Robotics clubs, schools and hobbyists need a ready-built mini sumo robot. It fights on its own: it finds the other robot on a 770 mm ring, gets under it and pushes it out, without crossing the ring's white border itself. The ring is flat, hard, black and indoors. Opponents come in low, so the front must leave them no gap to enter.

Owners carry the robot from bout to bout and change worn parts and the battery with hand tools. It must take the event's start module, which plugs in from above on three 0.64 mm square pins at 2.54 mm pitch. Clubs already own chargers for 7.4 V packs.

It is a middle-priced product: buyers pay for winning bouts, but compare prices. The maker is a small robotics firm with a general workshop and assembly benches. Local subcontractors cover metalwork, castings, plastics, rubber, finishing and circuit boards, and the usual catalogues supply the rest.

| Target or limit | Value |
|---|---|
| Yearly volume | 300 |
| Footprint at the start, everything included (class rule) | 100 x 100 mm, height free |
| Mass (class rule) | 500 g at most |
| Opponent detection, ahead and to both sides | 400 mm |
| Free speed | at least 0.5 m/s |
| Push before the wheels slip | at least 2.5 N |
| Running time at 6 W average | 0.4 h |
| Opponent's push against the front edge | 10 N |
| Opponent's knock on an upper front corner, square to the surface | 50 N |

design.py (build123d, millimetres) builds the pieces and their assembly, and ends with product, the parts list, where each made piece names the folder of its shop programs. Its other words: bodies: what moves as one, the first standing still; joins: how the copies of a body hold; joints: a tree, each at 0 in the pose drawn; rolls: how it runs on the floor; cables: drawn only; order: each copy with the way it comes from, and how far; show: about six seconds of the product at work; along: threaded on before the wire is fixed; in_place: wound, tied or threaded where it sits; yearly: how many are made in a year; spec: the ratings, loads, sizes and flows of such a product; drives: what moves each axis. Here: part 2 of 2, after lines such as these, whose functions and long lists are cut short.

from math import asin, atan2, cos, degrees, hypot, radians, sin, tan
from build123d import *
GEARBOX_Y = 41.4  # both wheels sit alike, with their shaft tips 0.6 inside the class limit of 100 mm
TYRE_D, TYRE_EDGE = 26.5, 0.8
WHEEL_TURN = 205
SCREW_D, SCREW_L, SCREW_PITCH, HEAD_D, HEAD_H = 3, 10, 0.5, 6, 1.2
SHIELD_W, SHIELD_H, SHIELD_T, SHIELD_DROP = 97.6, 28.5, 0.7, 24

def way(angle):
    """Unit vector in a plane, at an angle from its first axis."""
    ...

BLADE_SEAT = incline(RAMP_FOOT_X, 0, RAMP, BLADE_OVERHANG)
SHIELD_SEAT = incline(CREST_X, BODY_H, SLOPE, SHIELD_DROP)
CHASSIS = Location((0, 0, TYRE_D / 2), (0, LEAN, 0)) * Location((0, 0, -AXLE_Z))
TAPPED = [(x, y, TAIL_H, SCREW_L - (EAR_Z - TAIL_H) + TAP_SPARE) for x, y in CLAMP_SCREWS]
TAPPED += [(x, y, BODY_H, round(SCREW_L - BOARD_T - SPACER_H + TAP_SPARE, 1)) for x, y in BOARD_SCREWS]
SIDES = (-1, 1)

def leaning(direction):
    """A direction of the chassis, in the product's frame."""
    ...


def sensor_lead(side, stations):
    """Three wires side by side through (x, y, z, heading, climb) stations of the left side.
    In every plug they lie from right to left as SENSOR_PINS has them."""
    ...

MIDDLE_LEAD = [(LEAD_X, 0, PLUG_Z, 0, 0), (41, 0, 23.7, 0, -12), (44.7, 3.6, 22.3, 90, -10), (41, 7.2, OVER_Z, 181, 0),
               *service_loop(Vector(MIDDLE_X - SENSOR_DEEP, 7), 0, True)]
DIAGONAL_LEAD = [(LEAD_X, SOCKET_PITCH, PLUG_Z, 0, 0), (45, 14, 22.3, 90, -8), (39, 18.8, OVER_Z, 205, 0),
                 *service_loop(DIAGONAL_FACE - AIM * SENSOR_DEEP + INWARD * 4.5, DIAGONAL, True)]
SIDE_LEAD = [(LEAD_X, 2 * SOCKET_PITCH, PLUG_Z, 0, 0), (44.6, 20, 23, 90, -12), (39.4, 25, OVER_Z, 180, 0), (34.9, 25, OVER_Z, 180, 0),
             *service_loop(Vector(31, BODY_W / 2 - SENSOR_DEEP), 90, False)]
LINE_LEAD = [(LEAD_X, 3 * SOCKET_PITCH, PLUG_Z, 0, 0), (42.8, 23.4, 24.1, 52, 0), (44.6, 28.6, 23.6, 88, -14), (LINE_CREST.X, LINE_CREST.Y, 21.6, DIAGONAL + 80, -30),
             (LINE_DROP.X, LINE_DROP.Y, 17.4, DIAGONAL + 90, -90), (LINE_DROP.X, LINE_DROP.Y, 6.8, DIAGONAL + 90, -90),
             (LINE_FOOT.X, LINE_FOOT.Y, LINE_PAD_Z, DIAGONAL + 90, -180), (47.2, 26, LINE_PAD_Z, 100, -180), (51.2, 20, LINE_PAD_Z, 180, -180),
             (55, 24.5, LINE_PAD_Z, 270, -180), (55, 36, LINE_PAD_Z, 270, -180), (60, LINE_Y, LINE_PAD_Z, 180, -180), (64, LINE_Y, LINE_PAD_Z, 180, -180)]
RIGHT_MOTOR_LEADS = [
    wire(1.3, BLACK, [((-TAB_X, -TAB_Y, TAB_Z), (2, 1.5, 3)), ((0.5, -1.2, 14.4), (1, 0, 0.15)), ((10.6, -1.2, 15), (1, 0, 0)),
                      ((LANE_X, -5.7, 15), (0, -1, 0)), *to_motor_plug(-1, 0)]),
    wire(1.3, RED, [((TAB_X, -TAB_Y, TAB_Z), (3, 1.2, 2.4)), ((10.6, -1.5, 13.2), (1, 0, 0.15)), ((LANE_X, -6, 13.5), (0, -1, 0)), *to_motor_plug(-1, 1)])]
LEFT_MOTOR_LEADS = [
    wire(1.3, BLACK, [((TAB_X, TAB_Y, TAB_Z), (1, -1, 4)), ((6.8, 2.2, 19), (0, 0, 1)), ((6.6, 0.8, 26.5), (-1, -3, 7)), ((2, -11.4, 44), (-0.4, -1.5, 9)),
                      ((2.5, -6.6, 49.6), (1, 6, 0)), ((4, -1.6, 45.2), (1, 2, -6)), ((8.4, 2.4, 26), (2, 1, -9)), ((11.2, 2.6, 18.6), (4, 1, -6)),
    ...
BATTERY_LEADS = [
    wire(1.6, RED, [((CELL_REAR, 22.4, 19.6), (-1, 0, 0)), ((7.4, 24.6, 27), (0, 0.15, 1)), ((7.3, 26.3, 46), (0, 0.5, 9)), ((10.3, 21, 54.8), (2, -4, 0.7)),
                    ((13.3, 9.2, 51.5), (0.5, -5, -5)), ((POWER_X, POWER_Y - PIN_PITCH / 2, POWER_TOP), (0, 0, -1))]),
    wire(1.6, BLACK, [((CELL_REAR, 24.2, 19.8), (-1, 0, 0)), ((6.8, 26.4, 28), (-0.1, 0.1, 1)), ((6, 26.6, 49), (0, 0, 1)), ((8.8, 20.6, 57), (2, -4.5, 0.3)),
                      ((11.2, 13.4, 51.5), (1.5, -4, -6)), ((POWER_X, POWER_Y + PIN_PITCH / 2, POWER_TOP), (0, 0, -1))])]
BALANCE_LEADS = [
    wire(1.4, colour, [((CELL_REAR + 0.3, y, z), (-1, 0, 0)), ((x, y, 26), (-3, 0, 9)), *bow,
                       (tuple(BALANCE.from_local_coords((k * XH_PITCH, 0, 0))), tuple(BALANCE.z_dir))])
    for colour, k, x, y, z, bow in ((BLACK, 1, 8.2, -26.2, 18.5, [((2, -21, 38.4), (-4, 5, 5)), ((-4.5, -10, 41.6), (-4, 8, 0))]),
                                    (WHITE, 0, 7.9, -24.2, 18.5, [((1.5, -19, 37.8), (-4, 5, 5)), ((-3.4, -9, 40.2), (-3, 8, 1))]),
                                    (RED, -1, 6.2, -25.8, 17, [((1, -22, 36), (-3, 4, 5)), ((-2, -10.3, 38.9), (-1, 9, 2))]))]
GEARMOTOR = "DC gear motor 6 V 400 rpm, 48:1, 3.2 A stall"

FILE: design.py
WAFER_SCREW = {"bought": "wafer head screw M3x10, cross recess, with thread lock", "material": "mild steel S235", "finish": "zinc steel",
               "threads": [{"male": True, "d": SCREW_D, "pitch": SCREW_PITCH, "from": [0, 0, 0], "to": [0, 0, -SCREW_L]}]}
ABOVE, BELOW, AHEAD = leaning((0, 0, 1)), leaning((0, 0, -1)), leaning((1, 0, 0))
HORN = CHASSIS * SHIELD_SEAT.location * Pos(SHIELD_W / 2 - 1, SHIELD_H + 1)
WHEELS = [("right wheel", 1, -1), ("left wheel", 2, 1)]


def copies(name, count):
    return [f"{name}-{k + 1}" for k in range(count)]


TOP_PARTS = [*copies("Motor driver", 2), "Regulator coil-1", "Mode switch-1", "Power switch-1", "Power header-1", *copies("Start socket", 3)]
UNDER_PARTS = [*copies("Sensor socket", 7), *copies("Motor socket", 2)]

product = {
    "name": "XMotion robot",
    "yearly": 300,
    "pieces": {
        "Body": {"folder": "body", "material": "mild steel S235", "finish": "#3a3a3d paint",
                 "threads": [{"male": False, "d": SCREW_D, "pitch": SCREW_PITCH, "from": [x, y, z], "to": [x, y, z - depth]} for x, y, z, depth in TAPPED]},
        "Blade": {"folder": "blade", "material": "spring steel", "finish": "polished steel"},
        "Shield": {"folder": "shield", "material": "spring steel", "finish": "#323233 paint"},
        "Motor bracket": {"folder": "motor_bracket", "material": "PA12", "finish": "#2c2c2c plastic"},
        "Motor pad": {"folder": "motor_pad", "material": "rubber CR", "finish": "black rubber"},
        "Hub": {"folder": "hub", "material": "aluminium 6061-T6", "finish": "aluminium"},
        "Tyre": {"folder": "tyre", "material": "silicone", "finish": "#f0602a rubber"},
        "Controller": {"folder": "controller", "material": "FR4", "finish": "white plastic"},
        "Battery pad": {"folder": "battery_pad", "material": "foam", "finish": "black foam"},
        "Motor": {"bought": GEARMOTOR, "material": "steel DC01", "finish": "zinc steel", "grams": 14.5},
        "Gearbox": {"bought": GEARMOTOR, "material": "brass C360", "finish": "brass", "grams": 5.5},
        "Output shaft": {"bought": GEARMOTOR, "material": "stainless steel 420", "finish": "steel", "grams": 1},
        "Opponent sensor": {"bought": "JS40F infrared opponent sensor, 5 V 15 mA, 400 mm", "material": "ABS", "finish": "#242424 plastic", "grams": 4},
        "Line sensor": {"bought": "QRE1113 reflective line sensor module, 5 V 20 mA", "material": "FR4", "finish": "#242424 plastic", "grams": 0.3},
        "Glue bead": {"bought": "hot-melt glue", "material": "TPE", "finish": "#48484c plastic", "grams": 0.01},
        "Battery": {"bought": "LiPo battery 2S 7.4 V 0.45 Ah 25C, in a shrink sleeve", "finish": "#9a9da3 plastic", "grams": 26},
        "Battery tape": {"bought": "self-adhesive foam tape, 1 thick", "material": "foam", "finish": "black foam", "grams": 0.2},
        "Battery tab": {"bought": "self-adhesive polyester pull tab, 10 x 0.2", "material": "PET", "finish": "black plastic", "grams": 0.06},
        "Power header": {"bought": "2-pin power header, 2.54 mm", "material": "PA6-GF30", "finish": "black plastic", "grams": 0.1},
        "Regulator coil": {"bought": "shielded inductor 220 uH 0.9 A, 10 x 10 x 4", "finish": "#55555a plastic", "grams": 1.4},
        "Motor driver": {"bought": "IFX9201SG H-bridge chip, 6 A, 5 to 36 V", "finish": "#3c3c40 plastic", "grams": 0.4},
        "Mode switch": {"bought": "3-way DIP switch, low profile, surface mount", "finish": "#3a3836 plastic", "grams": 0.3},
        "Power switch": {"bought": "miniature slide switch SPDT 0.3 A, top slider, surface mount", "finish": "nickel", "grams": 0.1},
        "Power plug": {"bought": "JST RCY 2-pin battery plug", "material": "PA6", "finish": "#dc4438 plastic", "grams": 0.4},
        "Balance plug": {"bought": "JST XH 3-pin balance plug", "material": "PA6", "finish": "#f4f2ec plastic", "grams": 0.4},
        "Sensor socket": {"bought": "JST SH 3-pin socket SM03B-SRSS-TB", "material": "PA6", "finish": "#e8e0c8 plastic", "grams": 0.08},
        "Sensor plug": {"bought": "JST SH 3-pin plug SHR-03V-S", "material": "PBT-GF30", "finish": "#f4f2ec plastic", "grams": 0.05},
        "Motor socket": {"bought": "JST XH 2-pin socket B2B-XH-A", "material": "PA6", "finish": "#f4f2ec plastic", "grams": 0.25},
        "Motor plug": {"bought": "JST XH 2-pin plug XHP-2", "material": "PA6", "finish": "#f4f2ec plastic", "grams": 0.25},
        "Start socket": {"bought": "closed pin socket for 0.64 square pins, gold on brass", "material": "brass C360", "finish": "brass", "grams": 0.03},
        "Thrust washer": {"bought": "NYLON M3"},
        "Bracket screw": WAFER_SCREW,
        "Board screw": WAFER_SCREW,
        "Set screw": {"bought": "ISO4026 M2.5x6"},  # fitted with thread lock
        "Board spacer": {"bought": "round spacer 3.2 x 5 x 2, nickel-plated brass", "material": "brass C360", "finish": "nickel", "grams": 0.2},
    },
    "bodies": {"chassis": ["Body-1"],
               **{name: [f"{piece}-{n}" for piece in ("Output shaft", "Thrust washer", "Hub", "Set screw", "Tyre")] for name, n, side in WHEELS}},
    "joins": [
        ["Blade-1", "Body-1", "glue"], ["Shield-1", "Body-1", "glue"],
        *[[copy, "Body-1", "glue"] for copy in copies("Opponent sensor", 5) + copies("Line sensor", 2) + copies("Glue bead", 2)],
        *[[f"Motor pad-{n}", copy, "glue"] for n in (1, 2) for copy in ("Motor bracket-1", f"Motor-{n}")],
        *[[f"Tyre-{n}", f"Hub-{n}", "overmould"] for n in (1, 2)],
        ["Battery tape-1", "Battery-1", "glue"], ["Battery tab-1", "Battery-1", "glue"], ["Battery pad-1", "Battery-1", "glue"],
        *[[copy, "Controller-1", "glue"] for copy in copies("Board spacer", 2)],
        *[[copy, "Controller-1", "solder"] for copy in UNDER_PARTS + TOP_PARTS],
        # The plugs go in and out by hand, and hold by their ribs and contact springs
        *[[plug, socket, "press"] for plug, socket in zip(copies("Sensor plug", 7), copies("Sensor socket", 7))],
        *[[plug, socket, "press"] for plug, socket in zip(copies("Motor plug", 2), copies("Motor socket", 2))],
        ["Power plug-1", "Power header-1", "press"],
    ],
    "joints": [{"name": name, "type": "hinge", "on": "chassis", "moves": name, "at": [0, side * GEARBOX_Y, TYRE_D / 2], "axis": [0, 1, 0]}
               for name, n, side in WHEELS],
    # At 6 V: 0.118 N m lasting, 0.38 N m stalled, 400 rpm.
    "drives": [{"joint": name, "by": [f"Motor-{n}", f"Output shaft-{n}"], "rated": 0.118, "peak": 0.38, "speed": 2400} for name, n, side in WHEELS],
    "rolls": {"along": [1, 0, 0], "wheels": [[name, f"Tyre-{n}"] for name, n, side in WHEELS]},
    # Rails:
    #   7.4 V (8.4 V full), 3 A: battery (11 A), red JST plug (3 A), reverse-polarity FET, resettable fuse against shorts, shunt, both H-bridges.
    #     A limiter on the shunt chops both bridges so that the plug carries 3 A at most, in starts, reversals and stalls too.
    #     A full pack then gives one stalled motor its 3.2 A, or both 2.3 A each; the tyres slip at under 0.8 A each.
    #     Pulling the plug isolates the robot.
    #   5 V, 0.15 A: 0.5 A step-down regulator behind the slide switch; processor, sensors and start module.
    #     A comparator stops it when the battery falls to 6.5 V, and frees it above 7.1 V; without it the bridges sleep.
    # Loads:
    #   right motor, 1.1 A lasting, 3.2 A stalled at 6 V: bridge U2, fuse F2, socket J2, red and black 24 AWG leads; left motor: U3, F3, J3.
    #     Each of these resettable fuses holds 1.1 A and trips from 1.95 A: a jammed wheel opens it within some seconds.
    #   five opponent sensors (15 mA) and two line sensors (20 mA): sockets J5 to J11; brown 5 V, blue ground, black signal.
    #   stop: the slide switch, and in a match the event's infrared start module, which is plugged into J4 from above and is no piece of the robot.
    #     While its signal is low both bridges are disabled, whatever the program does; with J4 empty the button starts the robot.
    #   The balance plug serves the charger only. There are no brakes, encoders or fans.
    "cables": [*BATTERY_LEADS, *BALANCE_LEADS, *RIGHT_MOTOR_LEADS, *LEFT_MOTOR_LEADS, *sensor_lead(-1, MIDDLE_LEAD),
               *[w for side in SIDES for lead in (DIAGONAL_LEAD, SIDE_LEAD, LINE_LEAD) for w in sensor_lead(side, lead)]],
    "order": [
        {"put": ["Body-1"]},
        {"group": "drive", "steps": [
            {"put": ["Motor bracket-1"]},
            {"put": copies("Motor pad", 2), "from": BELOW, "travel": 15},
            *[{"put": [f"Motor-{n}", f"Gearbox-{n}", f"Output shaft-{n}"], "from": BELOW, "travel": 20} for n in (1, 2)]]},
        {"put": ["@drive"], "from": ABOVE, "travel": 30},
        {"put": copies("Bracket screw", 8), "from": ABOVE, "travel": 25},
        *[step for name, n, side in WHEELS for step in (
            {"put": [f"Thrust washer-{n}"], "from": [0, side, 0], "travel": 15},
            {"group": name, "steps": [
                {"put": [f"Hub-{n}"]},
                {"put": [f"Tyre-{n}"], "in_place": "poured"}]},
            {"put": [f"@{name}"], "from": [0, side, 0], "travel": 30},
            {"put": [f"Set screw-{n}"], "from": leaning((way(WHEEL_TURN).X, 0, way(WHEEL_TURN).Y)), "travel": 20})],
        {"put": copies("Line sensor", 2), "from": ABOVE, "travel": 25},
        {"put": copies("Opponent sensor", 5), "from": ABOVE, "travel": 25},
        {"put": copies("Glue bead", 2), "from": ABOVE, "travel": 10},
        {"group": "battery", "steps": [
            {"put": ["Battery-1"]},
            {"put": ["Battery tape-1"], "from": BELOW, "travel": 15},  # it is wrapped on
            {"put": ["Battery tab-1"], "from": ABOVE, "travel": 15},
            {"put": ["Battery pad-1"], "from": ABOVE, "travel": 15}]},
        {"put": ["@battery"], "from": ABOVE, "travel": 30},
        {"group": "controller", "steps": [
            {"put": ["Controller-1"]},
            {"put": UNDER_PARTS + copies("Board spacer", 2), "from": BELOW, "travel": 10},
            {"put": TOP_PARTS, "from": ABOVE, "travel": 10},
            {"put": copies("Motor plug", 2), "from": BELOW, "travel": 15}]},  # the controller is held over the robot for these
        {"put": ["@controller"], "from": ABOVE, "travel": 25},
        {"put": copies("Board screw", 2), "from": ABOVE, "travel": 20},
        {"put": copies("Sensor plug", 7), "from": AHEAD, "travel": 10},
        # The shield is laid on the slope and slid down until its foot meets the groove's wall.
        {"put": ["Shield-1"], "path": [[2 * v for v in leaning(SHIELD_SEAT.y_dir)], [20 * v for v in leaning(SHIELD_SEAT.z_dir)]]},
        {"put": ["Blade-1"], "from": leaning(BLADE_SEAT.z_dir), "travel": 20},
        # Both plugs come on the battery's leads, and the balance plug is left hanging
        {"put": ["Power plug-1"], "from": ABOVE, "travel": 15},
        {"put": ["Balance plug-1"], "from": ABOVE, "travel": 15},
    ],
    "show": [{"move": {"roll": 60}, "seconds": 1},
             {"move": {"right wheel": 240, "left wheel": -240}, "seconds": 0.8},
             {"move": {"right wheel": 0, "left wheel": 0}, "seconds": 0.8},
             {"move": {"roll": 300}, "seconds": 1.6},
             {"move": {"roll": 0}, "seconds": 1.8}],
    # Power and run time are estimates for a bout; the loads are an opponent's push, and its knock on a horn.
    "spec": {"size": [95, 100, None], "grams": 453, "volts": 7.4, "watts": 6, "run_hours": 0.4,
             "loads": [{"on": "Blade-1", "newtons": 10, "way": [-1, 0, 0]},
                       {"on": "Shield-1", "newtons": 50, "way": leaning(-SHIELD_SEAT.z_dir), "at": list(HORN.position)}]},
}
